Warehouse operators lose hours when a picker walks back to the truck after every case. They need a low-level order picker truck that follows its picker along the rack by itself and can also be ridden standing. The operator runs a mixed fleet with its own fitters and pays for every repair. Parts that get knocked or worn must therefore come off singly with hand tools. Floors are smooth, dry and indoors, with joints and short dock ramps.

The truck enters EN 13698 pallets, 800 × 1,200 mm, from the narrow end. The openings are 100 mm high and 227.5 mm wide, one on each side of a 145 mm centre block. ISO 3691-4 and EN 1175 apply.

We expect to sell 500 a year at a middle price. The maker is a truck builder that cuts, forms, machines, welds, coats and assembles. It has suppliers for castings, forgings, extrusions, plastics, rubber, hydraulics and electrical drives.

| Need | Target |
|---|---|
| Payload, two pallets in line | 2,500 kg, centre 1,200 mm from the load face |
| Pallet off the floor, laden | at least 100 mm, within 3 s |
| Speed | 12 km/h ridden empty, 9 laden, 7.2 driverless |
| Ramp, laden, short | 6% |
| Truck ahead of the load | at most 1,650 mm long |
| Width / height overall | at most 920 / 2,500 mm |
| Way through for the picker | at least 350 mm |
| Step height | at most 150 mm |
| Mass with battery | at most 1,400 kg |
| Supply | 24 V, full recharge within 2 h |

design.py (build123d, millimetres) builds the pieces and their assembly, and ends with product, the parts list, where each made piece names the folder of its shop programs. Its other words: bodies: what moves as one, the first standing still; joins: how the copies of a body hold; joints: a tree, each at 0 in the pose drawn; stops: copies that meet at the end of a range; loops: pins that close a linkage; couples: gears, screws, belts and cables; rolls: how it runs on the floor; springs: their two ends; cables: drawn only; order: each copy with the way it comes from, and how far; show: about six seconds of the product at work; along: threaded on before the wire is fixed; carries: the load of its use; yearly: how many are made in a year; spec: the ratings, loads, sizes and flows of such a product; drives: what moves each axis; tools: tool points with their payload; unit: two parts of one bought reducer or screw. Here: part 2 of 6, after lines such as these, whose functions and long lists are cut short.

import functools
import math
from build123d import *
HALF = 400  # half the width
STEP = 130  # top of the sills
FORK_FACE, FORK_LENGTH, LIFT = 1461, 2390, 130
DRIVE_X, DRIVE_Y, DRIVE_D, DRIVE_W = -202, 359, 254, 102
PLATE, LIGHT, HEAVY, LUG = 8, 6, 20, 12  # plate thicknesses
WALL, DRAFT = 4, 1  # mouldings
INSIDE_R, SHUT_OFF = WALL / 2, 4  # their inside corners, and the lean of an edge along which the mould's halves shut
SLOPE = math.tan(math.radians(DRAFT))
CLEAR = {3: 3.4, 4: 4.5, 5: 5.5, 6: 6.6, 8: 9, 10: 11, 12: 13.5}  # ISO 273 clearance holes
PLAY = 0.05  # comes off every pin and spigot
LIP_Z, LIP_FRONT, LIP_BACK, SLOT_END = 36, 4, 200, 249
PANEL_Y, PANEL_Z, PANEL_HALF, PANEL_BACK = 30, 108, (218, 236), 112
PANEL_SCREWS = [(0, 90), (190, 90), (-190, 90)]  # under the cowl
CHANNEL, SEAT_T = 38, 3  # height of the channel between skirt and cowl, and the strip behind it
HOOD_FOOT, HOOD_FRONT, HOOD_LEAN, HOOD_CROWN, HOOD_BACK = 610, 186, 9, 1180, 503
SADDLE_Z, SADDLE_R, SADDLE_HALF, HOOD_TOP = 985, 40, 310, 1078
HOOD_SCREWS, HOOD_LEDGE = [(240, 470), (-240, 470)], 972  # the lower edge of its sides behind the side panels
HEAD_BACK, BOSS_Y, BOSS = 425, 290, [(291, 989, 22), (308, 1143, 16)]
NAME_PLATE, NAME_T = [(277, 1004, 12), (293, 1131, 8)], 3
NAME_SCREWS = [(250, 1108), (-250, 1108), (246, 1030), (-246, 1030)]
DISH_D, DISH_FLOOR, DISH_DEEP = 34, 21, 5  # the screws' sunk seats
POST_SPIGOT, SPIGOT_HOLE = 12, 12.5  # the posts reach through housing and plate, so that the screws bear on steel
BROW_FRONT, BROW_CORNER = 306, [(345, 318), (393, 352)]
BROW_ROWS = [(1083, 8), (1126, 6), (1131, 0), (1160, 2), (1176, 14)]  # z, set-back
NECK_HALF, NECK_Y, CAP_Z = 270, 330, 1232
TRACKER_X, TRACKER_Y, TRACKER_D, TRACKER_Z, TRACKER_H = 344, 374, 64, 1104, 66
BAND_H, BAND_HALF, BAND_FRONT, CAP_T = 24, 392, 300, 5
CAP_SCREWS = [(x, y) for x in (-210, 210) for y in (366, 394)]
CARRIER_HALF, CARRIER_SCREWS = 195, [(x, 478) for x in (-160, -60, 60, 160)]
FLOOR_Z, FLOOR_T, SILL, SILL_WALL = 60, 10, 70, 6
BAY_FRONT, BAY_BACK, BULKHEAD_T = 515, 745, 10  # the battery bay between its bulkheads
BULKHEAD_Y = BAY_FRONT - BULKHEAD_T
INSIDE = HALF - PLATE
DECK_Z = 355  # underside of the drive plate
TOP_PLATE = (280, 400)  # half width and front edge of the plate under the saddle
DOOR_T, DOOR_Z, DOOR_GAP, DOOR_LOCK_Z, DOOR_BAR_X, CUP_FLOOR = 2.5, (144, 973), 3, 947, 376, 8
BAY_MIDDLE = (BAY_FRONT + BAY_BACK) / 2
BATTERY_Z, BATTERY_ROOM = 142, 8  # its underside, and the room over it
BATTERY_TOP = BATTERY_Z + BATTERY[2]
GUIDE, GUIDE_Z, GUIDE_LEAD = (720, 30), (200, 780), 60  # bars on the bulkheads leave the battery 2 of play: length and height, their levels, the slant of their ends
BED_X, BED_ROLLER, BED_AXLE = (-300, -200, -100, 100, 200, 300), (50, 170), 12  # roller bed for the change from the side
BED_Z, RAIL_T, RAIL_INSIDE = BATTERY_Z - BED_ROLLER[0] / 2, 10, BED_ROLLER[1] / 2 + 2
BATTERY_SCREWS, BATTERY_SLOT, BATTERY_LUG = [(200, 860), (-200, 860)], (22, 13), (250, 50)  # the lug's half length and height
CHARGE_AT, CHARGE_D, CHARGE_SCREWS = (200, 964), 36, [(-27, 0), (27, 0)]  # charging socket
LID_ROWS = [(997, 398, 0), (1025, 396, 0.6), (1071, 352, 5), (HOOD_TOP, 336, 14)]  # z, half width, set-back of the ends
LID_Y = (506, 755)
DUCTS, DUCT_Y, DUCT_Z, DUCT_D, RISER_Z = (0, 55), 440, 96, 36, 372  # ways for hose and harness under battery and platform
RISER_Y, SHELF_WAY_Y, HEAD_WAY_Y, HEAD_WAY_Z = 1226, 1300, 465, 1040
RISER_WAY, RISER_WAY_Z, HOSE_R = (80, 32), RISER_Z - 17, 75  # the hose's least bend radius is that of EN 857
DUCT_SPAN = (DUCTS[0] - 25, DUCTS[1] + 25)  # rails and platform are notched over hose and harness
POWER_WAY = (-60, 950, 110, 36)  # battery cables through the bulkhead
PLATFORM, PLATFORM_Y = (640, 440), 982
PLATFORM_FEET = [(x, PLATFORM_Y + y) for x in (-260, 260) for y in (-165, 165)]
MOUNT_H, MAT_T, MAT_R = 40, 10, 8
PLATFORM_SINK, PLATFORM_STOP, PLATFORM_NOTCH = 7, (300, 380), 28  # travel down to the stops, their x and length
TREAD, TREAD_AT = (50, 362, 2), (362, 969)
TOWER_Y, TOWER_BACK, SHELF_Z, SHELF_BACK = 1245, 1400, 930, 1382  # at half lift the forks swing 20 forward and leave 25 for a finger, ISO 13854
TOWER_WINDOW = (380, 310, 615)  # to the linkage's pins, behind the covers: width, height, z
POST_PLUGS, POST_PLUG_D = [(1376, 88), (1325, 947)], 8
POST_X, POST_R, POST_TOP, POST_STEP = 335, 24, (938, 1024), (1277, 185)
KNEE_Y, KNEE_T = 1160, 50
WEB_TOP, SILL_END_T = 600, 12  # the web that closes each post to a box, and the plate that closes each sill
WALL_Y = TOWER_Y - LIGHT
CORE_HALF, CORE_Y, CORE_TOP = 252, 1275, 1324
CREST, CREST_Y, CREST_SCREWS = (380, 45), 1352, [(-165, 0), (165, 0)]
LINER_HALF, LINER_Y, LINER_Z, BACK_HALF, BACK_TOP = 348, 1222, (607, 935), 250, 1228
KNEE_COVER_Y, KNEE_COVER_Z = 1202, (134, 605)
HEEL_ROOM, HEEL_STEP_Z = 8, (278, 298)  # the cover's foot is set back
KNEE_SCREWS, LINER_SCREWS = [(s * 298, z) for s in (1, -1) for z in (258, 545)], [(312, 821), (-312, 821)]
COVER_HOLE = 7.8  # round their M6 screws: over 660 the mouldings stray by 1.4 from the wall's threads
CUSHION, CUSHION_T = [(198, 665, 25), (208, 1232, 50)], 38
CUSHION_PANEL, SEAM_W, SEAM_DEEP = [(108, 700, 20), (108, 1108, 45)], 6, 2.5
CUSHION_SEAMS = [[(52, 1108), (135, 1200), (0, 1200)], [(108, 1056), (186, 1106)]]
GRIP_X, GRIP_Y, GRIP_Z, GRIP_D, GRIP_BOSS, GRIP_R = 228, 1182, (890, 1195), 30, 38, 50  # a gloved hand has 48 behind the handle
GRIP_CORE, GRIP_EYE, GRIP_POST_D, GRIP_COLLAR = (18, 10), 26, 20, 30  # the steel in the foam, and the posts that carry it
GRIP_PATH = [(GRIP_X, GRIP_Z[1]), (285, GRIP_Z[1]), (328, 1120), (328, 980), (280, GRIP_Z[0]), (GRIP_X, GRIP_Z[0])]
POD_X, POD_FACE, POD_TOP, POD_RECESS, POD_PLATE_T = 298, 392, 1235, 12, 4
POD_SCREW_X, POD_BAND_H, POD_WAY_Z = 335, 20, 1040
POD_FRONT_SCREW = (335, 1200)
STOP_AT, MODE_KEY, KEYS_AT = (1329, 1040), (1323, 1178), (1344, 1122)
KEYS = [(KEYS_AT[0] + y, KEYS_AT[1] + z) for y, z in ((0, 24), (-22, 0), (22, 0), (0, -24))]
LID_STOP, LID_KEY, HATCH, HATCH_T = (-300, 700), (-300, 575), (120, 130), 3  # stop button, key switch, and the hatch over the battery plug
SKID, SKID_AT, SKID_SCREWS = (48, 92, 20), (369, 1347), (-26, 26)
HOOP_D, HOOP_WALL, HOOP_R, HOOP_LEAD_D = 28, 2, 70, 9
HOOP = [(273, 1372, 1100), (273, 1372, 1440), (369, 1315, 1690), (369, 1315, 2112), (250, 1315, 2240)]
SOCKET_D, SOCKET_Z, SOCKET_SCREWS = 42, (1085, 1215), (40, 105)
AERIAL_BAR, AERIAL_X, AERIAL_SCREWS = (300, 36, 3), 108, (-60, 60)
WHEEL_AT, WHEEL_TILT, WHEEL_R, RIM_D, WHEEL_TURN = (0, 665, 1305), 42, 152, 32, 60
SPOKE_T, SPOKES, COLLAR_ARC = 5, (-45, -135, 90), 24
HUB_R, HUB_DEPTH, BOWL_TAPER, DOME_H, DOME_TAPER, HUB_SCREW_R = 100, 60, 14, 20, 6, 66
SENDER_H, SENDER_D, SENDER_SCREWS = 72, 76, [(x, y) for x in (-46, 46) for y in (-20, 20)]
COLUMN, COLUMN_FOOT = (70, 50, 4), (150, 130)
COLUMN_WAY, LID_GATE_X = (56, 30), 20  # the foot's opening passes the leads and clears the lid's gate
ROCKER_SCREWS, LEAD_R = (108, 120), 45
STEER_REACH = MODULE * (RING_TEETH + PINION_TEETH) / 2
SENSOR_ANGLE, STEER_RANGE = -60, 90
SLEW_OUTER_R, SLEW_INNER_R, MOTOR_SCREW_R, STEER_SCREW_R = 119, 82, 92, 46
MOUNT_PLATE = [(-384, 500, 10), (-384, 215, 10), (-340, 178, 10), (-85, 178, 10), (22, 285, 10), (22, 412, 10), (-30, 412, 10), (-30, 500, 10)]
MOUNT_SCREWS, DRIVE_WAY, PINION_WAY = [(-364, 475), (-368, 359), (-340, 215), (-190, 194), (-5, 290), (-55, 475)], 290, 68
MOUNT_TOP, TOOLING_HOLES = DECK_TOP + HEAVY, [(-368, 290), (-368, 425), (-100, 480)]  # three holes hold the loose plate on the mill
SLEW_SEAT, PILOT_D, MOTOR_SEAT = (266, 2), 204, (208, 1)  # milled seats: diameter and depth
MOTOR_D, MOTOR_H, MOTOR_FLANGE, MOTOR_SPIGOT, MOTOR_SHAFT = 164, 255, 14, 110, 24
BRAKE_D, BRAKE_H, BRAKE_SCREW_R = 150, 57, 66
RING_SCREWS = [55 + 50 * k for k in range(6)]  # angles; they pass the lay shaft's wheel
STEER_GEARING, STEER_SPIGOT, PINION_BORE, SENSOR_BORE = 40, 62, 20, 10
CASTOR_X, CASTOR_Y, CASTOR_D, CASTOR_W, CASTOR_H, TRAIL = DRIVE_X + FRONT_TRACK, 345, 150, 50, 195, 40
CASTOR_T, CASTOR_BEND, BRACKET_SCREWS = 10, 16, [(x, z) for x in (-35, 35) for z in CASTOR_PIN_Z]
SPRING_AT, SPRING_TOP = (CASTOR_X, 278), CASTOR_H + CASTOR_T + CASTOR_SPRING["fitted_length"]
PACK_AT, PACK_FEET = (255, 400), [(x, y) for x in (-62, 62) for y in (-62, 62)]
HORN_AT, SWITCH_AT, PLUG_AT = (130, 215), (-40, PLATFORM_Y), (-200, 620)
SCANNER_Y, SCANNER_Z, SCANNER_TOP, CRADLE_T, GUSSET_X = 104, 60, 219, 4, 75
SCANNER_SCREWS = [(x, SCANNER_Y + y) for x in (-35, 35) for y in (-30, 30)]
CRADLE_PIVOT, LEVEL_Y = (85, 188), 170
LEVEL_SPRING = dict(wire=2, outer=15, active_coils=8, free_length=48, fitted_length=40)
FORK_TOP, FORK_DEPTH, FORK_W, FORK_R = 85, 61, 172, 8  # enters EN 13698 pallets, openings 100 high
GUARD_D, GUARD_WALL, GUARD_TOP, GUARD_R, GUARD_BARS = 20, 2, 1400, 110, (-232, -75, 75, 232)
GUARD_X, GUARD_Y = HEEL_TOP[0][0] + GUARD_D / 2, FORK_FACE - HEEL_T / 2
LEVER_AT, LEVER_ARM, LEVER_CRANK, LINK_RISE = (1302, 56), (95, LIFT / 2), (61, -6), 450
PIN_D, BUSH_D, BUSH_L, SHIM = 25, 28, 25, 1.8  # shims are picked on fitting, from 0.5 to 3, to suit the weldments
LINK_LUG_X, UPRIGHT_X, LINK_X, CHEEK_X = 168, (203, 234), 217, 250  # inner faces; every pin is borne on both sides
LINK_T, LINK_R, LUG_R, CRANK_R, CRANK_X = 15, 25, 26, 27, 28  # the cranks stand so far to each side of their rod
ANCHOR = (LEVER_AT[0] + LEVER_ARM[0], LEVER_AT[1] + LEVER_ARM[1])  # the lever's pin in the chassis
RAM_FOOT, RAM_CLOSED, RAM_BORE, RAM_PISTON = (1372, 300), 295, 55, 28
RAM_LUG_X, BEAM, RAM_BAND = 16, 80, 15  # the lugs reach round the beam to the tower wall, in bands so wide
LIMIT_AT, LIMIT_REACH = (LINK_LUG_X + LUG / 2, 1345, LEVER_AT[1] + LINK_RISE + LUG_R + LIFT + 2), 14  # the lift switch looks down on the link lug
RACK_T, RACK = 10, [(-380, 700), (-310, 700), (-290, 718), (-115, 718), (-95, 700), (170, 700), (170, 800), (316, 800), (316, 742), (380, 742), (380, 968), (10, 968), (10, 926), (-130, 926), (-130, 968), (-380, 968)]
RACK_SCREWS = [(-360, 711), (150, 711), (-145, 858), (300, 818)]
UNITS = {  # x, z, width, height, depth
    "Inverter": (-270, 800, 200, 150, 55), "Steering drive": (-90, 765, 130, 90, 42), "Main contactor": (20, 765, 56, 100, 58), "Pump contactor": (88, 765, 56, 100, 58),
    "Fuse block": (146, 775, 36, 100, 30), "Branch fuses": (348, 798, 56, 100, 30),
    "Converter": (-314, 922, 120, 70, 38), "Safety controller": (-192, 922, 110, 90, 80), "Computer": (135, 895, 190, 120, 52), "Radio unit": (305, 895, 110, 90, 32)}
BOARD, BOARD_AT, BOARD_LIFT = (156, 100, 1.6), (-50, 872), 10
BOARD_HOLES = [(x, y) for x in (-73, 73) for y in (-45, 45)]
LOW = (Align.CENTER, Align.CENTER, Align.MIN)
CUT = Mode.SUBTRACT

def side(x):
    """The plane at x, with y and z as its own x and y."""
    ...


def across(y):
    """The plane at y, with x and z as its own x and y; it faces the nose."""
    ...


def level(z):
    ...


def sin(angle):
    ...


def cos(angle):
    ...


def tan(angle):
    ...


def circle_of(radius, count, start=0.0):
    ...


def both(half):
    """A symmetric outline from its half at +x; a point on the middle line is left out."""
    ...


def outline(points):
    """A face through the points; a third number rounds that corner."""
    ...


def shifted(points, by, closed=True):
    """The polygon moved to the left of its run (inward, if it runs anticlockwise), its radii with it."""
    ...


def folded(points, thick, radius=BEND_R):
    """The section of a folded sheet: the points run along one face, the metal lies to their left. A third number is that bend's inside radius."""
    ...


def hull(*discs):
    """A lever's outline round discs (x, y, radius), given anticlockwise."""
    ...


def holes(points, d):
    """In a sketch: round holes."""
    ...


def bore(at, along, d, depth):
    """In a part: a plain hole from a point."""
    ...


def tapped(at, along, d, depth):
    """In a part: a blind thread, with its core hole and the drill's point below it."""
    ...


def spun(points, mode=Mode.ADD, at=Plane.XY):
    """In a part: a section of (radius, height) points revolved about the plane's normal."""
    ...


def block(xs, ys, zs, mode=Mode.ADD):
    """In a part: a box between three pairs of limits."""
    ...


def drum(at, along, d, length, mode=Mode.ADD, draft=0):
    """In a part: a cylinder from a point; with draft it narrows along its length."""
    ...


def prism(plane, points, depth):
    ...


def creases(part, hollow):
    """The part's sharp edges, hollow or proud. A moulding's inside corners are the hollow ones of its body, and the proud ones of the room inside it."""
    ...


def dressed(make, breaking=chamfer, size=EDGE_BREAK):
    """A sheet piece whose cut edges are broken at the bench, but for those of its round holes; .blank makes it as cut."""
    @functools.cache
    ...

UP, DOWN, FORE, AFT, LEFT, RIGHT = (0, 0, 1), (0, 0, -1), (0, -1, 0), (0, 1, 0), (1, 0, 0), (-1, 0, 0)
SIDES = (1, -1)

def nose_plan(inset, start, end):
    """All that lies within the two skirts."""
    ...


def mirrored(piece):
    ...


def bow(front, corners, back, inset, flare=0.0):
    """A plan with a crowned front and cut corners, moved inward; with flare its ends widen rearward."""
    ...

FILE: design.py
@dressed
def make_head_carrier():
    foot, back = SADDLE_Z - WALL, HEAD_BACK + LIGHT
    with BuildPart() as carrier:
        with BuildSketch(side(0)):
            add(folded([(NECK_Y + 26, CAP_Z - LIGHT), (HEAD_BACK, CAP_Z - LIGHT), (HEAD_BACK, foot), (HOOD_BACK - 3, foot)], LIGHT, 8))
        extrude(amount=HALF, both=True)
        with BuildSketch(across(BAY_FRONT)):
            low, high = BROW_ROWS[0][0] - 2, BROW_ROWS[-1][0] + 2
            add(outline(both([(CARRIER_HALF, foot - 1), (CARRIER_HALF, foot + 24), (BOSS[0][0] + 3, foot + 24), (BOSS[0][0] + 12, low), (BROW_CORNER[1][0] - 4, low, 6), (BROW_CORNER[1][0] - 4, high, 16),
                              (NECK_HALF, high), (NECK_HALF, CAP_Z - 26), (NECK_HALF - 42, CAP_Z - 26), (NECK_HALF - 42, CAP_Z + 1)])))
        extrude(amount=BAY_FRONT, mode=Mode.INTERSECT)
        for x, y in CAP_SCREWS:
            bore((x, y, CAP_Z), DOWN, 6, LIGHT)
        for x, y in CARRIER_SCREWS:
            bore((x, y, foot), UP, CLEAR[8], LIGHT)
        for x, z in NAME_SCREWS:
            bore((x, back, z), FORE, 10.2, LIGHT)
        bore((0, back, HEAD_WAY_Z), FORE, 24, LIGHT)  # harness
        bore((0, HEAD_WAY_Y, foot), UP, 24, LIGHT)
        bore((0, TRACKER_Y, CAP_Z), DOWN, 12, LIGHT)
    return carrier.part


HEAD_POST, POST_D, POST_THREAD = HEAD_BACK - BOSS_Y - DISH_DEEP, 18, 17


def make_head_post():
    r, tip, shoulder = POST_D / 2, POST_SPIGOT / 2, HEAD_POST - NAME_T - WALL
    with BuildPart() as post:
        spun([(0, -LIGHT), (4.5, -LIGHT), (5, 0.5 - LIGHT), (5, 0), (r, 0), (r, shoulder - 0.5), (r - 0.5, shoulder), (tip, shoulder), (tip, HEAD_POST - 0.3), (tip - 0.3, HEAD_POST), (0, HEAD_POST)])
        tapped((0, 0, HEAD_POST), DOWN, 8, POST_THREAD)
    return post.part


def make_tracker_shelf():
    with BuildPart() as shelf:
        with BuildSketch():
            half = TRACKER_D / 2
            add(outline([(-half, -half, half - 1), (half, -half, half - 1), (half, HEAD_BACK - TRACKER_Y), (-half, HEAD_BACK - TRACKER_Y)]))
            holes([(-18, 0), (18, 0)], CLEAR[6])
        extrude(amount=LIGHT)
    return shelf.part


def band_plan(inset):
    return bow(BAND_FRONT, [(BAND_HALF - 44, BAND_FRONT + 12), (BAND_HALF, BAND_FRONT + 46)], HEAD_BACK + LIGHT - inset, inset)


def tray_body(plan, height, screws):
    """A light band, filled out: it narrows downward, and the screws pass through it."""
    with BuildPart() as body:
        loft([plan(3), level(height) * plan(0)])
        for x, y in screws:
            drum((x, y, 0), UP, CLEAR[6] + 0.6, height, CUT, draft=0.6)
    return body.part


def tray(plan, height, screws, lead):
    with BuildPart() as room:
        loft([level(WALL) * plan(2.5 + WALL), level(height) * plan(WALL)])
        for x, y in screws:
            drum((x, y, 0), UP, 13.5, height, CUT, draft=DRAFT)
        fillet([edge for edge in creases(room.part, False) if (edge @ 0.5).Z < height - 1], INSIDE_R)
    with BuildPart() as band:
        add(tray_body(plan, height, screws))
        add(room.part, mode=CUT)
        bore((*lead, 0), UP, 12, WALL)
    return band.part


def make_light_band():
    return tray(band_plan, BAND_H, CAP_SCREWS, (0, TRACKER_Y))


@dressed
def make_head_cap():
    with BuildPart() as cap:
        with BuildSketch():
            add(band_plan(0))
            holes(CAP_SCREWS, CLEAR[6])
        extrude(amount=CAP_T)
    return cap.part


# ================================================================ battery bay
@dressed
def make_door():
    half = (BAY_BACK - BAY_FRONT) / 2 - DOOR_GAP
    with BuildPart() as door:
        with BuildSketch(level(DOOR_Z[0])):
            add(folded([(-20, -half), (0, -half), (0, half), (-20, half)], DOOR_T, 3))
        extrude(amount=DOOR_Z[1] - DOOR_Z[0])
        bore((0, 0, DOOR_LOCK_Z), RIGHT, 34.2, DOOR_T)
    return door.part


def make_door_hook():
    """Drops over a peg in the sill and holds the door's foot."""
    z = STEP + 1
    with BuildPart() as hook:
        with BuildSketch(across(0)):
            add(folded([(-SILL / 2 - 16, z), (-DOOR_T, z), (-DOOR_T, DOOR_Z[0] + 32)], SEAT_T, 3))
        extrude(amount=25, both=True)
        bore((-SILL / 2, 0, z), UP, 12, SEAT_T)
    return hook.part


def make_door_cup():
    """Sunk in the door; its floor bears on the door bar."""
    deep = HALF - DOOR_BAR_X
    with BuildPart() as cup:
        spun([(CLEAR[8] / 2, 0), (16.5, 0), (17, 0.5), (17, deep), (20, deep), (20, deep + 1), (19.5, deep + 1.5), (14, deep + 1.5), (14, CUP_FLOOR), (CLEAR[8] / 2, CUP_FLOOR)])
    return cup.part


def make_door_bar():
    with BuildPart() as bar:
        with BuildSketch():
            add(outline([(BAY_FRONT, BATTERY_TOP + BATTERY_ROOM), (BAY_BACK, BATTERY_TOP + BATTERY_ROOM), (BAY_BACK, SADDLE_Z - WALL), (BAY_FRONT, SADDLE_Z - WALL)]))
            holes([(BAY_MIDDLE, DOOR_LOCK_Z)], 8)
        extrude(amount=LUG)
    return bar.part


COLUMN_Y = WHEEL_AT[1] - (SPOKE_T / 2 + SENDER_H + PLATE) * sin(WHEEL_TILT)
COLUMN_TOP = WHEEL_AT[2] - (SPOKE_T / 2 + SENDER_H + PLATE) * cos(WHEEL_TILT)
COLUMN_SCREWS = [(x, COLUMN_Y + y) for x in (-58, 58) for y in (-48, 48)]


def lid_body(wall=0):
    drops = (0.25, 0.4, 0.8, 1)
    rows = [(z - wall * drop, half - wall * (1 - drop**2 / 2), inset + wall * (1 - drop**2 / 2)) for drop, (z, half, inset) in zip(drops, LID_ROWS)]
    if wall:  # the crease over the sides is eased
        rows[1:2] = [[a + (b - a) * INSIDE_R / math.dist(rows[1], other) for a, b in zip(rows[1], other)] for other in (rows[0], rows[2])]
    with BuildPart() as body:
        loft([level(z) * outline(both([(half, LID_Y[0] + inset, 12 - wall), (half, LID_Y[1] - inset, 12 - wall)])) for z, half, inset in rows], ruled=True)
        if wall:
            fillet([edge for edge in creases(body.part, False) if (edge @ 0.5).Z > LID_ROWS[1][0] + WALL], INSIDE_R)
    return body.part


def make_lid():
    with BuildPart() as lid:
        add(lid_body())
        add(lid_body(WALL), mode=CUT)
        for (x, y), d in [*((p, 12.3) for p in COLUMN_SCREWS), ((0, COLUMN_Y), 24), (LID_STOP, 22.3), (LID_KEY, 19.2)]:
            drum((x, y, HOOD_TOP - WALL), UP, d + 0.2, WALL, CUT, draft=DRAFT)
        loft([level(z) * Pos(PLUG_AT) * hatch_plan(grown) for z, grown in ((HOOD_TOP - WALL, 0.1), (HOOD_TOP, 0))], mode=CUT)
    return lid.part


def hatch_plan(grown):
    w, d = (size / 2 + grown for size in HATCH)
    return outline(both([(w, -d, 15 + grown), (w, d, 15 + grown)]))


def make_hatch():
    """Lies on its back. Its spigot grips the lid's opening; a finger pulls it out."""
    with BuildPart() as hatch:
        loft([hatch_plan(8), level(HATCH_T) * hatch_plan(7.8)])
        loft([level(HATCH_T + z) * hatch_plan(grown) for z, grown in ((0, 0.6), (WALL, 0.5), (WALL + 3, -1))], ruled=True)
        drum((40, 0, HATCH_T + WALL + 3), DOWN, 26, HATCH_T + WALL + 3, CUT, draft=2)
    return hatch.part


def make_bridge():
    """Carries the lid and the steering column across the battery."""
    top, foot = HOOD_TOP - WALL, SADDLE_Z - WALL
    with BuildPart() as bridge:
        with BuildSketch(side(0)):
            add(folded([(BAY_BACK, foot - 8), (BAY_BACK, top), (BAY_FRONT, top), (BAY_FRONT, foot - 8)], PLATE, 2 * PLATE))
        extrude(amount=100, both=True)
        for x, y in COLUMN_SCREWS:
            bore((x, y, top), DOWN, 8, PLATE)
        bore((0, COLUMN_Y, top), DOWN, 24, PLATE)
    return bridge.part


# ================================================================ backrest
@dressed
def make_post_left():
    y, z = POST_STEP
    with BuildPart() as post:
        with BuildSketch():
            add(folded([(POST_X - 10, TOWER_Y), (HALF, TOWER_Y, POST_R), (HALF, TOWER_BACK), (POST_X, TOWER_BACK)], LIGHT, 8))
        extrude(amount=HOOD_TOP)
        with BuildSketch(side(0)):
            add(outline([(WALL_Y, z), (y, z), (y, FLOOR_Z), (FORK_FACE, FLOOR_Z), (FORK_FACE, POST_TOP[1]), (TOWER_BACK - 16, POST_TOP[1]), (y, POST_TOP[0]), (WALL_Y, POST_TOP[0])]))
        extrude(amount=HALF, mode=Mode.INTERSECT)
        for point in POST_PLUGS:
            bore((HALF, *point), RIGHT, POST_PLUG_D, LIGHT)
    return post.part


def make_post_right():
    return mirrored(make_post_left())


def make_knee():
    y, z = POST_STEP
    with BuildPart() as knee:
        with BuildSketch():
            with BuildLine():
                Polyline((KNEE_Y, STEP + 4), (KNEE_Y, STEP), (y, STEP), (y, z), (TOWER_Y - 8, z))
                RadiusArc((TOWER_Y - 8, z), (KNEE_Y, STEP + 4), 95)
            make_face()
        extrude(amount=KNEE_T)
    return knee.part


def cup_hole(x, z, y, deep):
    """In a part: the sunk seat of an M6 screw, down to one wall before y."""
    drum((x, y - WALL - deep, z), AFT, 24 + deep * 0.1, deep, CUT, draft=3)
    drum((x, y - WALL - 1, z), AFT, COVER_HOLE, WALL + 2, CUT, draft=DRAFT)


def knee_cover_body(wall=0):
    low, high = KNEE_COVER_Z
    shape = both([(LINER_HALF, low, 14), (LINER_HALF, high, 36)])
    with BuildPart() as body:
        loft([across(y) * outline(shifted(shape, inset)) for y, inset in ((WALL_Y + (wall > 0), wall), (KNEE_COVER_Y + wall, 1 + wall))])
        fillet(body.edges().group_by(Axis.Y)[0], 12 - wall)
        face, (foot, top) = KNEE_COVER_Y + wall, HEEL_STEP_Z
        add(prism(side(-HALF), [(face, 0), (face + HEEL_ROOM, 0), (face + HEEL_ROOM, foot), (face, top)], 2 * HALF), mode=CUT)
        for x, z in KNEE_SCREWS:
            if wall:
                drum((x, KNEE_COVER_Y, z), AFT, 27.4 + 2 * wall, WALL_Y - KNEE_COVER_Y, CUT, draft=3)
            else:
                cup_hole(x, z, WALL_Y, 34)
        fillet([edge for edge in creases(body.part, not wall) if (edge @ 0.5).Y < WALL_Y - 1], INSIDE_R)
    return body.part


def knee_cover_relief():
    """Harness and hose come up here."""
    front = KNEE_COVER_Y + HEEL_ROOM + 6
    flare = (TOWER_Y - front) * tan(SHUT_OFF)
    return prism(level(0), [(DUCTS[0] - 18, front), (DUCTS[1] + 18, front), (DUCTS[1] + 18 + flare, TOWER_Y), (DUCTS[0] - 18 - flare, TOWER_Y)], KNEE_COVER_Z[0] + WALL + 9)


def make_knee_cover():
    with BuildPart() as cover:
        add(knee_cover_body())
        add(knee_cover_body(WALL), mode=CUT)
        add(knee_cover_relief(), mode=CUT)
    return cover.part


GRIP_SCREWS = [(s * GRIP_X, z) for s in SIDES for z in GRIP_Z]


def liner_body(wall=0):
    low, high = LINER_Z
    shape = both([(LINER_HALF, low, 12), (LINER_HALF, high, 16), (BACK_HALF, high, 8), (BACK_HALF, BACK_TOP, 30)])
    with BuildPart() as body:
        sections = [(CORE_Y + (wall > 0), wall), (LINER_Y + 5 + wall / 2, 1 + wall), (LINER_Y + wall, 6 + wall / 2)]
        loft([across(y) * outline(shifted(shape, inset)) for y, inset in sections], ruled=True)
        for x, z in LINER_SCREWS:
            if wall:
                drum((x, LINER_Y, z), AFT, 25.4 + 2 * wall, WALL_Y - LINER_Y, CUT, draft=3)
            else:
                cup_hole(x, z, WALL_Y, 18)
        for x, z in GRIP_SCREWS * (not wall):  # the handles' posts pass through
            drum((x, LINER_Y, z), AFT, GRIP_POST_D + 0.8, WALL + 1, CUT, draft=DRAFT)
    return body.part


def liner_relief():
    """Below the shelf the liner lies on the tower wall."""
    back, top = CORE_Y + 5, LINER_Z[1] + 12
    return prism(side(-HALF), [(WALL_Y, 0), (back, 0), (back, top + (back - WALL_Y) * tan(SHUT_OFF)), (WALL_Y, top)], 2 * HALF)


def make_liner():
    with BuildPart() as liner:
        add(liner_body())
        add(liner_body(WALL), mode=CUT)
        add(liner_relief(), mode=CUT)
    return liner.part


def make_cushion():
    shape = both(CUSHION)
    with BuildPart() as cushion:
        loft([level(z) * outline(shifted(shape, inset)) for z, inset in ((0, 0), (CUSHION_T, 2))])
        fillet(cushion.edges().group_by(Axis.Z)[-1], 16)
        with BuildSketch(level(CUSHION_T)):
            add(outline(shifted(both(CUSHION_PANEL), -SEAM_W / 2)))
            add(outline(shifted(both(CUSHION_PANEL), SEAM_W / 2)), mode=CUT)
            for seam in CUSHION_SEAMS:
                for s in SIDES:
                    for (ax, ay), (bx, by) in zip(seam, seam[1:]):
                        add(hull((s * ax, ay, SEAM_W / 2), (s * bx, by, SEAM_W / 2)))
        extrude(amount=-SEAM_DEEP, mode=CUT)
    return cushion.part


def grip_line():
    with BuildLine() as path:
        FilletPolyline(*GRIP_PATH, radius=GRIP_R)
    return path.wire()


@functools.cache
def make_grip_core():
    width, thick = GRIP_CORE
    eyes = [(GRIP_X, z) for z in GRIP_Z]
    with BuildPart() as core:
        with BuildSketch(level(-thick / 2)):
            trace(grip_line(), width)
            with Locations(*eyes):
                Circle(GRIP_EYE / 2)
            holes(eyes, CLEAR[8])
        extrude(amount=thick)
    return core.part


@functools.cache
def grip_body():
    """A round handle with a boss at each end, which is open down to the steel on both faces."""
    r, face = GRIP_D / 2, GRIP_CORE[1] / 2
    with BuildPart() as body:
        sweep(side(GRIP_X) * Pos(GRIP_Z[1], 0) * Face(Wire.make_circle(r)), grip_line())
        for z in GRIP_Z:
            spun([(0, -r - 1), (GRIP_BOSS / 2 - 0.5, -r - 1, 3), (GRIP_BOSS / 2, 0), (GRIP_BOSS / 2 - 0.5, r + 1, 3), (0, r + 1)], at=Plane((GRIP_X, z, 0)))
            for s in SIDES:
                drum((GRIP_X, z, s * (r + 1)), (0, 0, -s), GRIP_POST_D + 0.8, r + 1 - face, CUT, draft=DRAFT)
            bore((GRIP_X, z, -face), UP, CLEAR[8], 2 * face)
    return body.part


def make_grip():
    """The same on both sides."""
    with BuildPart() as grip:
        add(grip_body())
        add(make_grip_core(), mode=CUT)
    return grip.part


GRIP_SEAT = GRIP_Y + GRIP_CORE[1] / 2


def grip_post(foot):
    """Stands on the steel behind the liner; its collar holds the liner, and its spigot the handle's core."""
    r, collar, low, high, top = GRIP_POST_D / 2, GRIP_COLLAR / 2, foot - LINER_Y, foot - GRIP_Y - GRIP_D / 2 - 1, foot - GRIP_SEAT
    with BuildPart() as post:
        spun([(CLEAR[8] / 2, 0), (r - 0.5, 0), (r, 0.5), (r, low), (collar, low), (collar, high), (r, high), (r, top - 0.5), (r - 0.5, top), (CLEAR[8] / 2, top)])
    return post.part


def make_lower_grip_post():
    return grip_post(WALL_Y)


def make_upper_grip_post():
    return grip_post(CORE_Y)


POD_SHAPE = [(TOWER_Y, POST_TOP[0] + 1, 8), (POST_STEP[0] - 1, POST_TOP[0] + 1, 8), (TOWER_BACK - 17, POST_TOP[1] + 1, 8), (TOWER_BACK, POST_TOP[1] + 1, 8), (TOWER_BACK, POD_TOP, 8), (TOWER_Y, POD_TOP, 8)]
POD_PANEL = [(1290, 980, 14), (1381, 1052, 14), (1381, 1216, 14), (1290, 1216, 14)]


def pod_body(wall=0):
    depth = POD_FACE - POD_X
    with BuildPart() as body:
        loft([side(x) * outline(shifted([p[:2] for p in POD_SHAPE], inset)) for x, inset in ((POD_X - (wall > 0), wall), (POD_FACE - wall, wall + depth * SLOPE))])
        fillet(body.faces().sort_by(Axis.X)[-1].edges().sort_by(Axis.Y)[0], 26 - wall)
        loft([side(x) * outline(shifted(POD_PANEL, inset)) for x, inset in ((POD_FACE + 1, -4 - wall), (POD_FACE - POD_RECESS - wall, -wall))], mode=CUT)
        fillet([edge for edge in creases(body.part, not wall) if (edge @ 0.5).X > POD_X], INSIDE_R)
    return body.part


POD_ROOF = Plane((POD_X, 0, POD_TOP), x_dir=(cos(DRAFT), 0, -sin(DRAFT)), z_dir=(sin(DRAFT), 0, cos(DRAFT))).location * Pos(-POD_X, 0, 0)
POD_MIDDLE = (TOWER_Y + TOWER_BACK) / 2
POD_BAND_SCREWS = [(POD_SCREW_X, POD_MIDDLE + v) for v in (-45, 45)]
POD_LEAD = (POD_SCREW_X, POD_MIDDLE)
POD_GATE = (POD_SCREW_X + 26, POD_MIDDLE)  # a hole in the roof takes the light band's gate
POD_FRONTS = [Plane((s * POD_FRONT_SCREW[0], TOWER_Y + (POD_FRONT_SCREW[0] - POD_X) * SLOPE, POD_FRONT_SCREW[1]), x_dir=(s * cos(DRAFT), sin(DRAFT), 0), z_dir=(s * sin(DRAFT), -cos(DRAFT), 0)) for s in SIDES]


def pod_shell():
    """The left pod as moulded."""
    face = POD_FACE - POD_RECESS
    with BuildPart() as pod:
        add(pod_body())
        add(pod_body(WALL), mode=CUT)
        for (y, z), d in [(STOP_AT, 22.3), (MODE_KEY, 19.2), *((key, 16.2) for key in KEYS)]:
            drum((face - WALL, y, z), LEFT, d + 0.15, WALL, CUT, draft=DRAFT)
    return pod.part


@functools.cache
def make_pod_left():
    with BuildPart() as pod:
        add(pod_shell())
        for (x, y), d in [*((p, CLEAR[6]) for p in (*POD_BAND_SCREWS, POD_GATE)), (POD_LEAD, 12)]:
            bore((POD_ROOF * Pos(x, y, 1)).position, (-sin(DRAFT), 0, -cos(DRAFT)), d, WALL + 2)
        bore(POD_FRONTS[0].offset(1).origin, -POD_FRONTS[0].z_dir, CLEAR[6], WALL + 2)
    return pod.part


def make_pod_right():
    return mirrored(make_pod_left())


@dressed
def make_pod_plate():
    """Closes the pod's inner side; its flange lies under the pod's roof."""
    x, reach = POD_X - POD_PLATE_T, 58
    top = POD_TOP - WALL + POD_PLATE_T * SLOPE
    half = (TOWER_BACK - TOWER_Y) / 2
    with BuildPart() as plate:
        with BuildSketch(across(0)):
            add(folded([(x + reach, top - reach * SLOPE), (x, top), (x, SHELF_Z)], POD_PLATE_T, 4))
        extrude(amount=half, both=True)
        with BuildSketch(side(0)):
            add(outline(both([(half - 24, SHELF_Z), (half - 24, SHELF_Z + 10), (half, SHELF_Z + 10), (half, top - 14), (half - 24, top - 14), (half - 24, top + 1)])))
        extrude(amount=HALF, mode=Mode.INTERSECT)
        for (px, y), d in [*((p, CLEAR[6]) for p in POD_BAND_SCREWS), (POD_LEAD, 12)]:
            bore((POD_ROOF * Pos(px, y - POD_MIDDLE, 0)).position, (-sin(DRAFT), 0, -cos(DRAFT)), d, WALL + POD_PLATE_T + 1)
        bore((x, 0, POD_WAY_Z), LEFT, 24, POD_PLATE_T)  # harness
    return plate.part


def make_pod_lug():
    """Takes the screw in the pod's front."""
    return eye_lug(POD_FRONT_SCREW[0] - POD_X - 0.2, 11, LIGHT, 6)


def pod_band_plan(inset):
    return outline(shifted([(POD_X, TOWER_Y, 8), (POD_FACE + 1, TOWER_Y, 28), (POD_FACE + 1, TOWER_BACK, 28), (POD_X, TOWER_BACK, 8)], inset))


def make_pod_band():
    return tray(pod_band_plan, POD_BAND_H, POD_BAND_SCREWS, POD_LEAD)


def make_pod_cap():
    with BuildPart() as cap:
        with BuildSketch():
            add(pod_band_plan(0))
            holes(POD_BAND_SCREWS, CLEAR[6])
        extrude(amount=CAP_T)
    return cap.part


@dressed
def make_core():
    with BuildPart() as core:
        with BuildSketch(level(SHELF_Z)):
            add(folded([(-CORE_HALF, SHELF_BACK), (-CORE_HALF, CORE_Y), (CORE_HALF, CORE_Y), (CORE_HALF, SHELF_BACK)], LIGHT, 8))
        extrude(amount=CORE_TOP - SHELF_Z)
        for s in SIDES:
            bore((s * GRIP_X, CORE_Y, GRIP_Z[1]), AFT, 8, LIGHT)
            bore((s * CORE_HALF, POD_MIDDLE, POD_WAY_Z), (-s, 0, 0), 24, LIGHT)  # harness
    return core.part


@dressed
def make_core_lid():
    with BuildPart() as lid:
        with BuildSketch():
            add(outline(both([(CORE_HALF, CORE_Y, 14), (CORE_HALF, SHELF_BACK)])))
            holes(around((0, CREST_Y), CREST_SCREWS), 8)
        extrude(amount=LIGHT)
    return lid.part


@dressed
def make_crest():
    with BuildPart() as crest:
        with BuildSketch():
            RectangleRounded(*CREST, 6)
            holes(CREST_SCREWS, CLEAR[8])
        extrude(amount=LIGHT)
    return crest.part


HOOP_PATH = [*HOOP, *[(-x, y, z) for x, y, z in reversed(HOOP)]]
GUARD_PATH = [(GUARD_X, 0, FORK_TOP), (GUARD_X, 0, GUARD_TOP), (-GUARD_X, 0, GUARD_TOP), (-GUARD_X, 0, FORK_TOP)]


def bent_tube(points, radius, d, wall):
    corners, edges = [Vector(p) for p in points], []
    start = corners[0]
    for a, b, c in zip(corners, corners[1:], corners[2:]):
        into, away = (b - a).normalized(), (c - b).normalized()
        short = radius * tan(into.get_angle(away) / 2)
        edges += [Edge.make_line(start, b - into * short), Edge.make_tangent_arc(b - into * short, into, b + away * short)]
        start = b + away * short
    with BuildPart() as tube:
        with BuildSketch(level(corners[0].Z)):
            with Locations((corners[0].X, corners[0].Y)):
                Circle(d / 2)
                Circle(d / 2 - wall, mode=CUT)
        sweep(path=Wire([*edges, Edge.make_line(start, corners[-1])]))
    return tube.part


def make_hoop():
    _, y, z = HOOP[-1]
    with BuildPart() as hoop:
        add(bent_tube(HOOP_PATH, HOOP_R, HOOP_D, HOOP_WALL))
        bore((0, y, z), AFT, HOOP_LEAD_D, HOOP_D)  # the aerial lead comes out here
        for x in AERIAL_SCREWS:
            bore((x, y, z), FORE, 3.8, HOOP_D)
    return hoop.part


def make_hoop_socket():
    high, r = SOCKET_Z[1] - SOCKET_Z[0], HOOP_D / 2 + 0.25
    floor = HOOP[0][2] - SOCKET_Z[0]
    with BuildPart() as socket:
        spun([(11, 0), (SOCKET_D / 2 - 0.5, 0), (SOCKET_D / 2, 0.5), (SOCKET_D / 2, high - 0.5), (SOCKET_D / 2 - 0.5, high), (r + 1, high), (r, high - 1), (r, floor), (11, floor)])
        for z in SOCKET_SCREWS:
            bore((0, 0, z), AFT, 8, SOCKET_D)
    return socket.part


@dressed
def make_aerial_bar():
    """An angle under and before the hoop's top tube, about that tube's axis."""
    (length, width, thick), r = AERIAL_BAR, HOOP_D / 2
    with BuildPart() as bar:
        with BuildSketch(side(0)):
            add(folded([(width - r - thick, -r), (-r, -r), (-r, r - 3)], thick, 4))
        extrude(amount=length / 2, both=True)
        for x in AERIAL_SCREWS:
            bore((x, -r, 0), FORE, CLEAR[5], thick)
    return bar.part


# ================================================================ platform
def make_platform():
    with BuildPart() as platform:
        with BuildSketch():
            RectangleRounded(*PLATFORM, 10)
            with Locations((sum(DUCT_SPAN) / 2, PLATFORM[1] / 2)):
                RectangleRounded(DUCT_SPAN[1] - DUCT_SPAN[0], 2 * PLATFORM_NOTCH, 10, mode=CUT)
            holes([(SWITCH_AT[0], 0)], 8)  # the striker is set from above, with the mat lifted
        extrude(amount=PLATE)
        with Locations(*[(x, y - PLATFORM_Y, PLATE) for x, y in PLATFORM_FEET]):
            CounterSinkHole(CLEAR[8] / 2, 9, counter_sink_angle=90)
    return platform.part


def make_platform_stop():
    with BuildPart() as stop:
        with BuildSketch():
            add(outline(both([(PLATFORM_STOP[1] / 2, 0), (PLATFORM_STOP[1] / 2, MOUNT_H - PLATFORM_SINK, 8)])))
        extrude(amount=PLATE)
    return stop.part


def make_mat():
    """Lies in the well between the sills, and lifts out over the platform's screws."""
    with BuildPart() as mat:
        with BuildSketch():
            RectangleRounded(PLATFORM[0] - 4, PLATFORM[1] - 4, MAT_R)
        extrude(amount=MAT_T)
    return mat.part


def make_tread():
    with BuildPart() as tread:
        with BuildSketch():
            RectangleRounded(*TREAD[:2], MAT_R)
        extrude(amount=TREAD[2])
    return tread.part


def make_skid():
    with BuildPart() as skid:
        with BuildSketch():
            RectangleRounded(*SKID[:2], 10)
        extrude(amount=SKID[2])
        with Locations(*[(0, y, SKID[2]) for y in SKID_SCREWS]):
            CounterSinkHole(CLEAR[8] / 2, 9, counter_sink_angle=90)
    return skid.part


# ================================================================ hand wheel, about its own axis
def make_wheel_frame():
    with BuildPart() as frame:
        with BuildSketch(level(-SPOKE_T / 2)):
            Circle(WHEEL_R + 9)
            Circle(WHEEL_R - 9, mode=CUT)
            Circle(HUB_R)
            for angle in SPOKES:
                Rectangle(WHEEL_R, 36, rotation=angle, align=(Align.MIN, Align.CENTER))
            holes(circle_of(18, 3, 90), CLEAR[6])
            holes(circle_of(HUB_SCREW_R, 6), 5)
            holes([(r * cos(a), r * sin(a)) for a in SPOKES[:2] for r in ROCKER_SCREWS], CLEAR[5])
            holes([(LEAD_R * cos(a), LEAD_R * sin(a)) for a in SPOKES[:2]], 16)
            Circle(8, mode=CUT)
        extrude(amount=SPOKE_T)
    return frame.part


def make_wheel_rim():
    with BuildPart() as rim:
        Torus(WHEEL_R, RIM_D / 2)
        add(make_wheel_frame(), mode=CUT)
    return rim.part

def collar_body(wall=0):
    r = RIM_D / 2 + 0.2 + 3 - wall
    with BuildPart() as body:
        with BuildSketch(Plane.XZ.rotated((0, 0, -COLLAR_ARC / 2 - wall))):
            with Locations((WHEEL_R, 0)):
                Circle(r)
            Rectangle(4 * WHEEL_R, 2 * r, align=(Align.CENTER, Align.MAX), mode=CUT)
        revolve(axis=Axis.Z, revolution_arc=COLLAR_ARC + 2 * wall)
        for s in SIDES * (not wall):  # draft on its ends
            split(bisect_by=Plane((0, 0, 0), z_dir=(-sin(COLLAR_ARC / 2 - 0.2), s * cos(COLLAR_ARC / 2 - 0.2), tan(SHUT_OFF))), keep=Keep.BOTTOM)
    return body.part


def make_collar():
    """Two of these close round the rim at each upper spoke."""
    with BuildPart() as collar:
        add(collar_body())
        add(collar_body(3), mode=CUT)
        block((0, WHEEL_R), (-18.3, 18.3), (0, SPOKE_T / 2 + 0.2), CUT)
    return collar.part


def hub_body(height, taper, wall=0):
    """A cup over the wheel frame, with three bosses for its screws; or the room inside it."""
    with BuildPart() as body:
        spun([(0, -(wall > 0)), (HUB_R - wall, -(wall > 0)), (HUB_R - taper - wall, height - wall, 12 - wall), (0, height - wall)])
        for x, y in circle_of(HUB_SCREW_R, 3):
            drum((x, y, height), DOWN, 12.5 if wall else CLEAR[5] + 1.2, height, CUT, draft=0.55)
    return body.part


def make_hub_bowl():
    with BuildPart() as bowl:
        add(hub_body(HUB_DEPTH, BOWL_TAPER))
        add(hub_body(HUB_DEPTH, BOWL_TAPER, 3), mode=CUT)
        bore((0, 0, HUB_DEPTH), DOWN, SENDER_D + 8, 4)
        for angle in SPOKES[:2]:  # notches for the rockers' leads
            add(Rot(0, 0, angle) * prism(side(HUB_R - 10), both([(4, 0), (3, 7)]), 12), mode=CUT)
    return bowl.part


def hub_dome_shell():
    """The dome as moulded."""
    with BuildPart() as dome:
        add(hub_body(DOME_H, DOME_TAPER))
        add(hub_body(DOME_H, DOME_TAPER, 3), mode=CUT)
    return dome.part


def make_hub_dome():
    with BuildPart() as dome:
        add(hub_dome_shell())
        bore((0, 0, DOME_H), DOWN, 12, 4)
    return dome.part


def make_column():
    w, d, wall = COLUMN
    high = COLUMN_TOP - HOOD_TOP - PLATE
    with BuildPart() as column:
        with BuildSketch():
            RectangleRounded(w, d, 2 * wall)
            RectangleRounded(w - 2 * wall, d - 2 * wall, wall, mode=CUT)
        extrude(amount=high + d)
        split(bisect_by=Plane((0, 0, high), z_dir=(0, sin(WHEEL_TILT), cos(WHEEL_TILT))), keep=Keep.BOTTOM)
    return column.part


def make_column_foot():
    with BuildPart() as foot:
        with BuildSketch():
            RectangleRounded(*COLUMN_FOOT, 12)
            holes([(x, y - COLUMN_Y) for x, y in COLUMN_SCREWS], CLEAR[8])
            RectangleRounded(*COLUMN_WAY, 8, mode=CUT)
        extrude(amount=PLATE)
    return foot.part


def make_column_head():
    with BuildPart() as head:
        with BuildSketch():
            RectangleRounded(112, 88, 12)
            holes(SENDER_SCREWS, 6)
            Circle(10, mode=CUT)
        extrude(amount=PLATE)
    return head.part


# ================================================================ chassis plates
def around(centre, points):
    return [(centre[0] + x, centre[1] + y) for x, y in points]


DRIVE_AT, STEER_AT = (DRIVE_X, DRIVE_Y), (DRIVE_X + STEER_REACH, DRIVE_Y)
SENSOR_AT = (DRIVE_X + STEER_REACH * cos(SENSOR_ANGLE), DRIVE_Y + STEER_REACH * sin(SENSOR_ANGLE))
SLEW_HOLES, RING_HOLES = circle_of(SLEW_OUTER_R, 8, 22.5), [(SLEW_INNER_R * cos(a), SLEW_INNER_R * sin(a)) for a in RING_SCREWS]
MOTOR_HOLES, STEER_HOLES, SENSOR_HOLES, BRAKE_HOLES = circle_of(MOTOR_SCREW_R, 4, 45), circle_of(STEER_SCREW_R, 4, 45), circle_of(27, 2, SENSOR_ANGLE + 90), circle_of(BRAKE_SCREW_R, 3, 90)
SWITCH_HOLES = [(0, -26), (0, 26)]


def make_drive_plate():
    with BuildPart() as plate:
        with BuildSketch():
            add(nose_plan(PLATE, 248, BULKHEAD_Y))
            holes([DRIVE_AT], DRIVE_WAY)
            with Locations((DRIVE_X, BULKHEAD_Y)):
                Rectangle(DRIVE_WAY / 2, DRIVE_WAY / 2, mode=CUT)
            holes([STEER_AT, SENSOR_AT], PINION_WAY)
            holes([(x, DUCT_Y) for x in DUCTS], DUCT_D)
            with Locations((0, LEVEL_Y + 10)):
                RectangleRounded(110, 90, 15, mode=CUT)  # to the scanner's levelling screw
            holes([*MOUNT_SCREWS, SPRING_AT], 12)
            holes(PANEL_SCREWS, 10)
            holes(around(PACK_AT, PACK_FEET) + [HORN_AT], 8)
        extrude(amount=HEAVY)
    return plate.part


def mounting_plate_blank(stock):
    """The mounting plate as cut and tapped, with stock in the two motors' bores."""
    with BuildPart() as plate:
        with BuildSketch():
            add(outline(MOUNT_PLATE))
            for centre, d in [(DRIVE_AT, MOTOR_SPIGOT - stock), (STEER_AT, STEER_SPIGOT - stock), (SENSOR_AT, 24.4)]:
                holes([centre], d)
            holes(MOUNT_SCREWS, CLEAR[12])
            holes(around(DRIVE_AT, SLEW_HOLES), CLEAR[10])
            holes(around(DRIVE_AT, MOTOR_HOLES), 10)
            holes(around(STEER_AT, STEER_HOLES), 8)
            holes(around(SENSOR_AT, SENSOR_HOLES), 6)
            holes(TOOLING_HOLES, CLEAR[6])
        extrude(amount=HEAVY)
    return plate.part


def make_mounting_plate():
    """The slewing ring's seat and pilot are cut with both motors' bores in one set-up, so that the three axes agree."""
    with BuildPart() as plate:
        add(mounting_plate_blank(0))
        add(Pos(DRIVE_AT) * ring(PILOT_D - PLAY, *SLEW_SEAT), mode=CUT)
        bore((*DRIVE_AT, HEAVY), DOWN, *MOTOR_SEAT)
    return plate.part


@dressed
def make_front_bulkhead():
    with BuildPart() as bulkhead:
        with BuildSketch():
            add(outline(both([(INSIDE, FLOOR_Z), (INSIDE, 966), (INSIDE - 16, 966), (INSIDE - 16, SADDLE_Z - WALL)])))
            holes([(x, DUCT_Z) for x in DUCTS], DUCT_D)
            with Locations(POWER_WAY[:2]):
                SlotOverall(*POWER_WAY[2:], mode=CUT)
            holes(RACK_SCREWS, 8)
            holes(around((CASTOR_X, 0), BRACKET_SCREWS), CLEAR[10])
        extrude(amount=BULKHEAD_T)
    return bulkhead.part


@dressed
def make_rear_bulkhead():
    with BuildPart() as bulkhead:
        with BuildSketch():
            add(outline(both([(HALF - SILL, FLOOR_Z + FLOOR_T), (HALF - SILL, STEP), (HALF - 1, STEP), (HALF - 1, LID_ROWS[0][0], 12)])))
            holes([(x, DUCT_Z) for x in DUCTS], DUCT_D)
            with Locations(*BATTERY_SCREWS):
                SlotOverall(*BATTERY_SLOT, rotation=90, mode=CUT)
            holes([CHARGE_AT], CHARGE_D + 1)
            holes(around(CHARGE_AT, CHARGE_SCREWS), 5)
        extrude(amount=PLATE)
    return bulkhead.part


@dressed
def make_floor():
    with BuildPart() as floor:
        with BuildSketch():
            add(outline(both([(HALF - SILL, BAY_FRONT), (HALF - SILL, TOWER_Y)])))
            holes(PLATFORM_FEET, 8)
            holes(around(SWITCH_AT, SWITCH_HOLES), 6)
        extrude(amount=FLOOR_T)
    return floor.part


def box_tube(size, wall, length):
    with BuildPart() as tube:
        with BuildSketch():
            RectangleRounded(size, size, 2 * wall)
            RectangleRounded(size - 2 * wall, size - 2 * wall, wall, mode=CUT)
        extrude(amount=length)
    return tube.part


def flat_bar(width, thick, length):
    with BuildPart() as bar:
        Box(width, thick, length, align=LOW)
    return bar.part


def make_sill():
    with BuildPart() as sill:
        add(box_tube(SILL, SILL_WALL, POST_STEP[0] - BAY_FRONT))
        bore((0, SILL / 2, POST_STEP[0] - BAY_MIDDLE), FORE, 6, SILL_WALL)  # the door's peg
    return sill.part


def make_battery_rail():
    """Stands on the floor; the rollers' axles drop into its slots."""
    slot, low = BED_AXLE + 0.4, FLOOR_Z + FLOOR_T
    with BuildPart() as rail:
        with BuildSketch():
            add(outline(both([(HALF - SILL - 5, low), (HALF - SILL - 5, STEP, 6)])))
            with Locations((sum(DUCT_SPAN) / 2, low)):
                RectangleRounded(DUCT_SPAN[1] - DUCT_SPAN[0], 2 * (DUCT_Z + 14 - low), 12, mode=CUT)
            with Locations(*[(x, STEP) for x in BED_X]):
                SlotOverall(2 * (STEP - BED_Z) + BED_AXLE, slot, rotation=90, mode=CUT)
        extrude(amount=RAIL_T)
    return rail.part


def make_battery_stop():
    """The battery rolls in from the left until its lug meets this."""
    return flat_bar(40, PLATE, BATTERY_LUG[1])


def make_battery_guide():
    """Its back is y = 0; both ends are cut to a lead-in."""
    (length, height), lead = GUIDE, PLATE * tan(GUIDE_LEAD)
    with BuildPart() as guide:
        with BuildSketch(side(0)):
            add(outline([(0, 0), (PLATE, lead), (PLATE, length - lead), (0, length)]))
        extrude(amount=height / 2, both=True)
    return guide.part


def make_top_plate():
    with BuildPart() as plate:
        with BuildSketch():
            add(outline(both([(TOP_PLATE[0], TOP_PLATE[1], 15), (TOP_PLATE[0], BULKHEAD_Y)])))
            holes(HOOD_SCREWS + CARRIER_SCREWS, 8)
            holes([(0, HEAD_WAY_Y)], 30)  # head harness
        extrude(amount=PLATE)
    return plate.part


def make_nose_gusset():
    back = PANEL_Y + PLATE
    with BuildPart() as gusset:
        with BuildSketch():
            add(outline([(back, DECK_Z), (back, 125), (LIP_BACK - 35, 125, 10), (LIP_BACK - 35, LIP_Z + HEAVY), (LIP_BACK, LIP_Z + HEAVY), (LIP_BACK, DECK_Z)]))
            holes([CRADLE_PIVOT], CLEAR[8])
        extrude(amount=PLATE)
    return gusset.part


LEVEL_Z = SCANNER_TOP + CRADLE_T + LEVEL_SPRING["fitted_length"]


def make_level_bar():
    with BuildPart() as bar:
        with BuildSketch():
            Rectangle(2 * GUSSET_X, 30)
            holes([(0, 0)], CLEAR[6])
        extrude(amount=PLATE)
    return bar.part


def make_cradle():
    top, half = SCANNER_TOP + CRADLE_T, GUSSET_X - 0.2
    with BuildPart() as cradle:
        with BuildSketch(across(LEVEL_Y + 14)):
            add(folded([(half, CRADLE_PIVOT[1] - 14), (half, top), (-half, top), (-half, CRADLE_PIVOT[1] - 14)], CRADLE_T, 5))
        extrude(amount=LEVEL_Y + 14 - (SCANNER_Y - 42))
        bore((-half, *CRADLE_PIVOT), LEFT, CLEAR[8], 2 * half)
        bore((0, LEVEL_Y, top), DOWN, CLEAR[6], CRADLE_T)
        for x, y in SCANNER_SCREWS:
            bore((x, y, top), DOWN, CLEAR[6], CRADLE_T)
    return cradle.part


def coil(spring):
    with BuildPart() as tube:
        Cylinder(spring["outer"] / 2, spring["fitted_length"], align=LOW)
        Cylinder(spring["outer"] / 2 - spring["wire"], spring["fitted_length"], align=LOW, mode=CUT)
    return tube.part


def make_level_spring():
    return coil(LEVEL_SPRING)


@dressed
def make_tower_wall():
    edge = HALF - KNEE_T - 1
    with BuildPart() as wall:
        with BuildSketch():
            add(outline(both([(HALF - SILL, FLOOR_Z + FLOOR_T), (HALF - SILL, STEP), (edge, STEP), (edge, SHELF_Z)])))
            with Locations(*[(x, RISER_WAY_Z) for x in DUCTS]):
                SlotOverall(*RISER_WAY, rotation=90, mode=CUT)
            with Locations((0, TOWER_WINDOW[2])):
                RectangleRounded(*TOWER_WINDOW[:2], 30, mode=CUT)
            holes(KNEE_SCREWS + LINER_SCREWS, 6)
            holes(GRIP_SCREWS[::2], 8)
        extrude(amount=LIGHT)
    return wall.part


def lock_hole(centre, angle, seat, thick):
    """In a flat plate: the way of a pin's lock screw, in from the edge that lies so far from the pin."""
    bore((*centre, thick / 2), (cos(angle), sin(angle), 0), CLEAR[6], seat + 1)


@dressed
def make_upright():
    """Two on each side, with the lever arm and the upper link between them."""
    (ay, az), top = ANCHOR, SHELF_Z - PLATE
    back, upper = ay + LUG_R, az + LINK_RISE
    with BuildPart() as upright:
        with BuildSketch():
            add(outline([(TOWER_Y, 228), (1345, 228, 20), (ay - 32, az - LUG_R, 22), (back, az - LUG_R, 18), (back, 228, 20), (TOWER_BACK, 268, 20), (TOWER_BACK, upper - 65, 20), (back, upper - 25, 20),
                         (back, upper + LUG_R, 18), (SHELF_BACK, upper + LUG_R, 6), (SHELF_BACK, top), (TOWER_Y, top)]))
            with Locations((LEVER_AT[0] - 9, upper)):
                RectangleRounded(64, LIFT + 50, 20, mode=CUT)  # the link's moving pin swings here
            holes([ANCHOR, (ay, upper)], PIN_D)
        extrude(amount=LUG)
        lock_hole(ANCHOR, -90, LUG_R, LUG)
        lock_hole((ay, upper), 90, LUG_R, LUG)
    return upright.part


def make_switch_lug():
    return eye_lug(UPRIGHT_X[0] - LIMIT_AT[0], 14, LIGHT, 12)


def make_beam():
    return box_tube(BEAM, LIGHT, 2 * UPRIGHT_X[0])


def eye_lug(length, radius, thick, hole):
    """A lug with a square foot at x = -length and its hole at the origin."""
    with BuildPart() as lug:
        with BuildSketch():
            Circle(radius)
            Rectangle(length, 2 * radius, align=(Align.MAX, Align.CENTER))
            Circle(hole / 2, mode=CUT)
        extrude(amount=thick)
    return lug.part


def make_ram_lug():
    """Welded to three sides of the beam and to the tower wall, so that the beam's webs and flanges take the cylinder's force."""
    wall, half, band = TOWER_Y - RAM_FOOT[0], BEAM / 2 + 0.2, BEAM / 2 + RAM_BAND
    face, waist = wall + BEAM, wall + BEAM + 12  # the waist clears the barrel
    with BuildPart() as lug:
        with BuildSketch():
            add(outline([(wall, -band), (face - 2, -band, 40), (LUG_R, -18, 12), (LUG_R, LUG_R + 3, 18), (waist, LUG_R + 3, 8), (waist, band, 16), (wall, band),
                         (wall, half), (face, half, 11), (face, -half, 11), (wall, -half)]))
            Circle(PIN_D / 2, mode=CUT)
        extrude(amount=LUG)
        lock_hole((0, 0), 0, LUG_R, LUG)
    return lug.part


@dressed
def make_shelf():
    inner = HALF - LIGHT
    with BuildPart() as shelf:
        with BuildSketch():
            add(outline(both([(POST_X - 10, TOWER_Y), (POST_X - 10, TOWER_Y + LIGHT), (inner, TOWER_Y + LIGHT, POST_R), (inner, SHELF_BACK)])))
            holes([(DUCTS[1], SHELF_WAY_Y)], DUCT_D)
        extrude(amount=PLATE)
    return shelf.part


SILL_END = (POST_STEP[0], POST_STEP[0] + SILL_END_T)


def make_sill_end():
    """Closes the sill and backs the knee; it stands on the foot plate."""
    with BuildPart() as plate:
        with BuildSketch():
            Rectangle(SILL - LIGHT, POST_STEP[1] - FLOOR_Z - PLATE, align=LOW[1:])
        extrude(amount=SILL_END_T)
    return plate.part


def make_post_web():
    """Ties the sill's end plate and the foot plate to both flanges of the post."""
    y, z, front, back, foot = SILL_END[1], POST_STEP[1], TOWER_Y + LIGHT, TOWER_BACK - LIGHT, FLOOR_Z + PLATE
    with BuildPart() as web:
        with BuildSketch():
            add(outline([(y, foot), (back, foot), (back, WEB_TOP), (front, WEB_TOP), (front, z), (y, z)]))
        extrude(amount=LUG)
    return web.part


def make_foot_plate():
    """Carries the sill's bottom wall on under the post; its origin is the skid's middle."""
    inner, outer, front, back = HALF - SILL - SKID_AT[0], HALF - LIGHT - SKID_AT[0], SILL_END[0] - SKID_AT[1], TOWER_BACK - LIGHT - SKID_AT[1]
    with BuildPart() as plate:
        with BuildSketch():
            add(outline([(inner, front), (outer, front), (outer, back, 8), (inner, back)]))
            holes([(0, y) for y in SKID_SCREWS], 8)
        extrude(amount=PLATE / 2, both=True)
    return plate.part


def unit_holes(name):
    _, _, w, h, _ = UNITS[name]
    return [(x, y) for x in ((0,) if w < 70 else (8 - w / 2, w / 2 - 8)) for y in (7 - h / 2, h / 2 - 7)]


UNIT_SCREWS = {name: around(UNITS[name], unit_holes(name)) for name in UNITS}


def make_rack():
    with BuildPart() as rack:
        with BuildSketch():
            add(outline([(x, z, 8) for x, z in RACK]))
            holes(RACK_SCREWS, CLEAR[8])
            holes([p for points in UNIT_SCREWS.values() for p in points], 5)
            holes(around(BOARD_AT, BOARD_HOLES), 3)
        extrude(amount=RACK_T)
    return rack.part
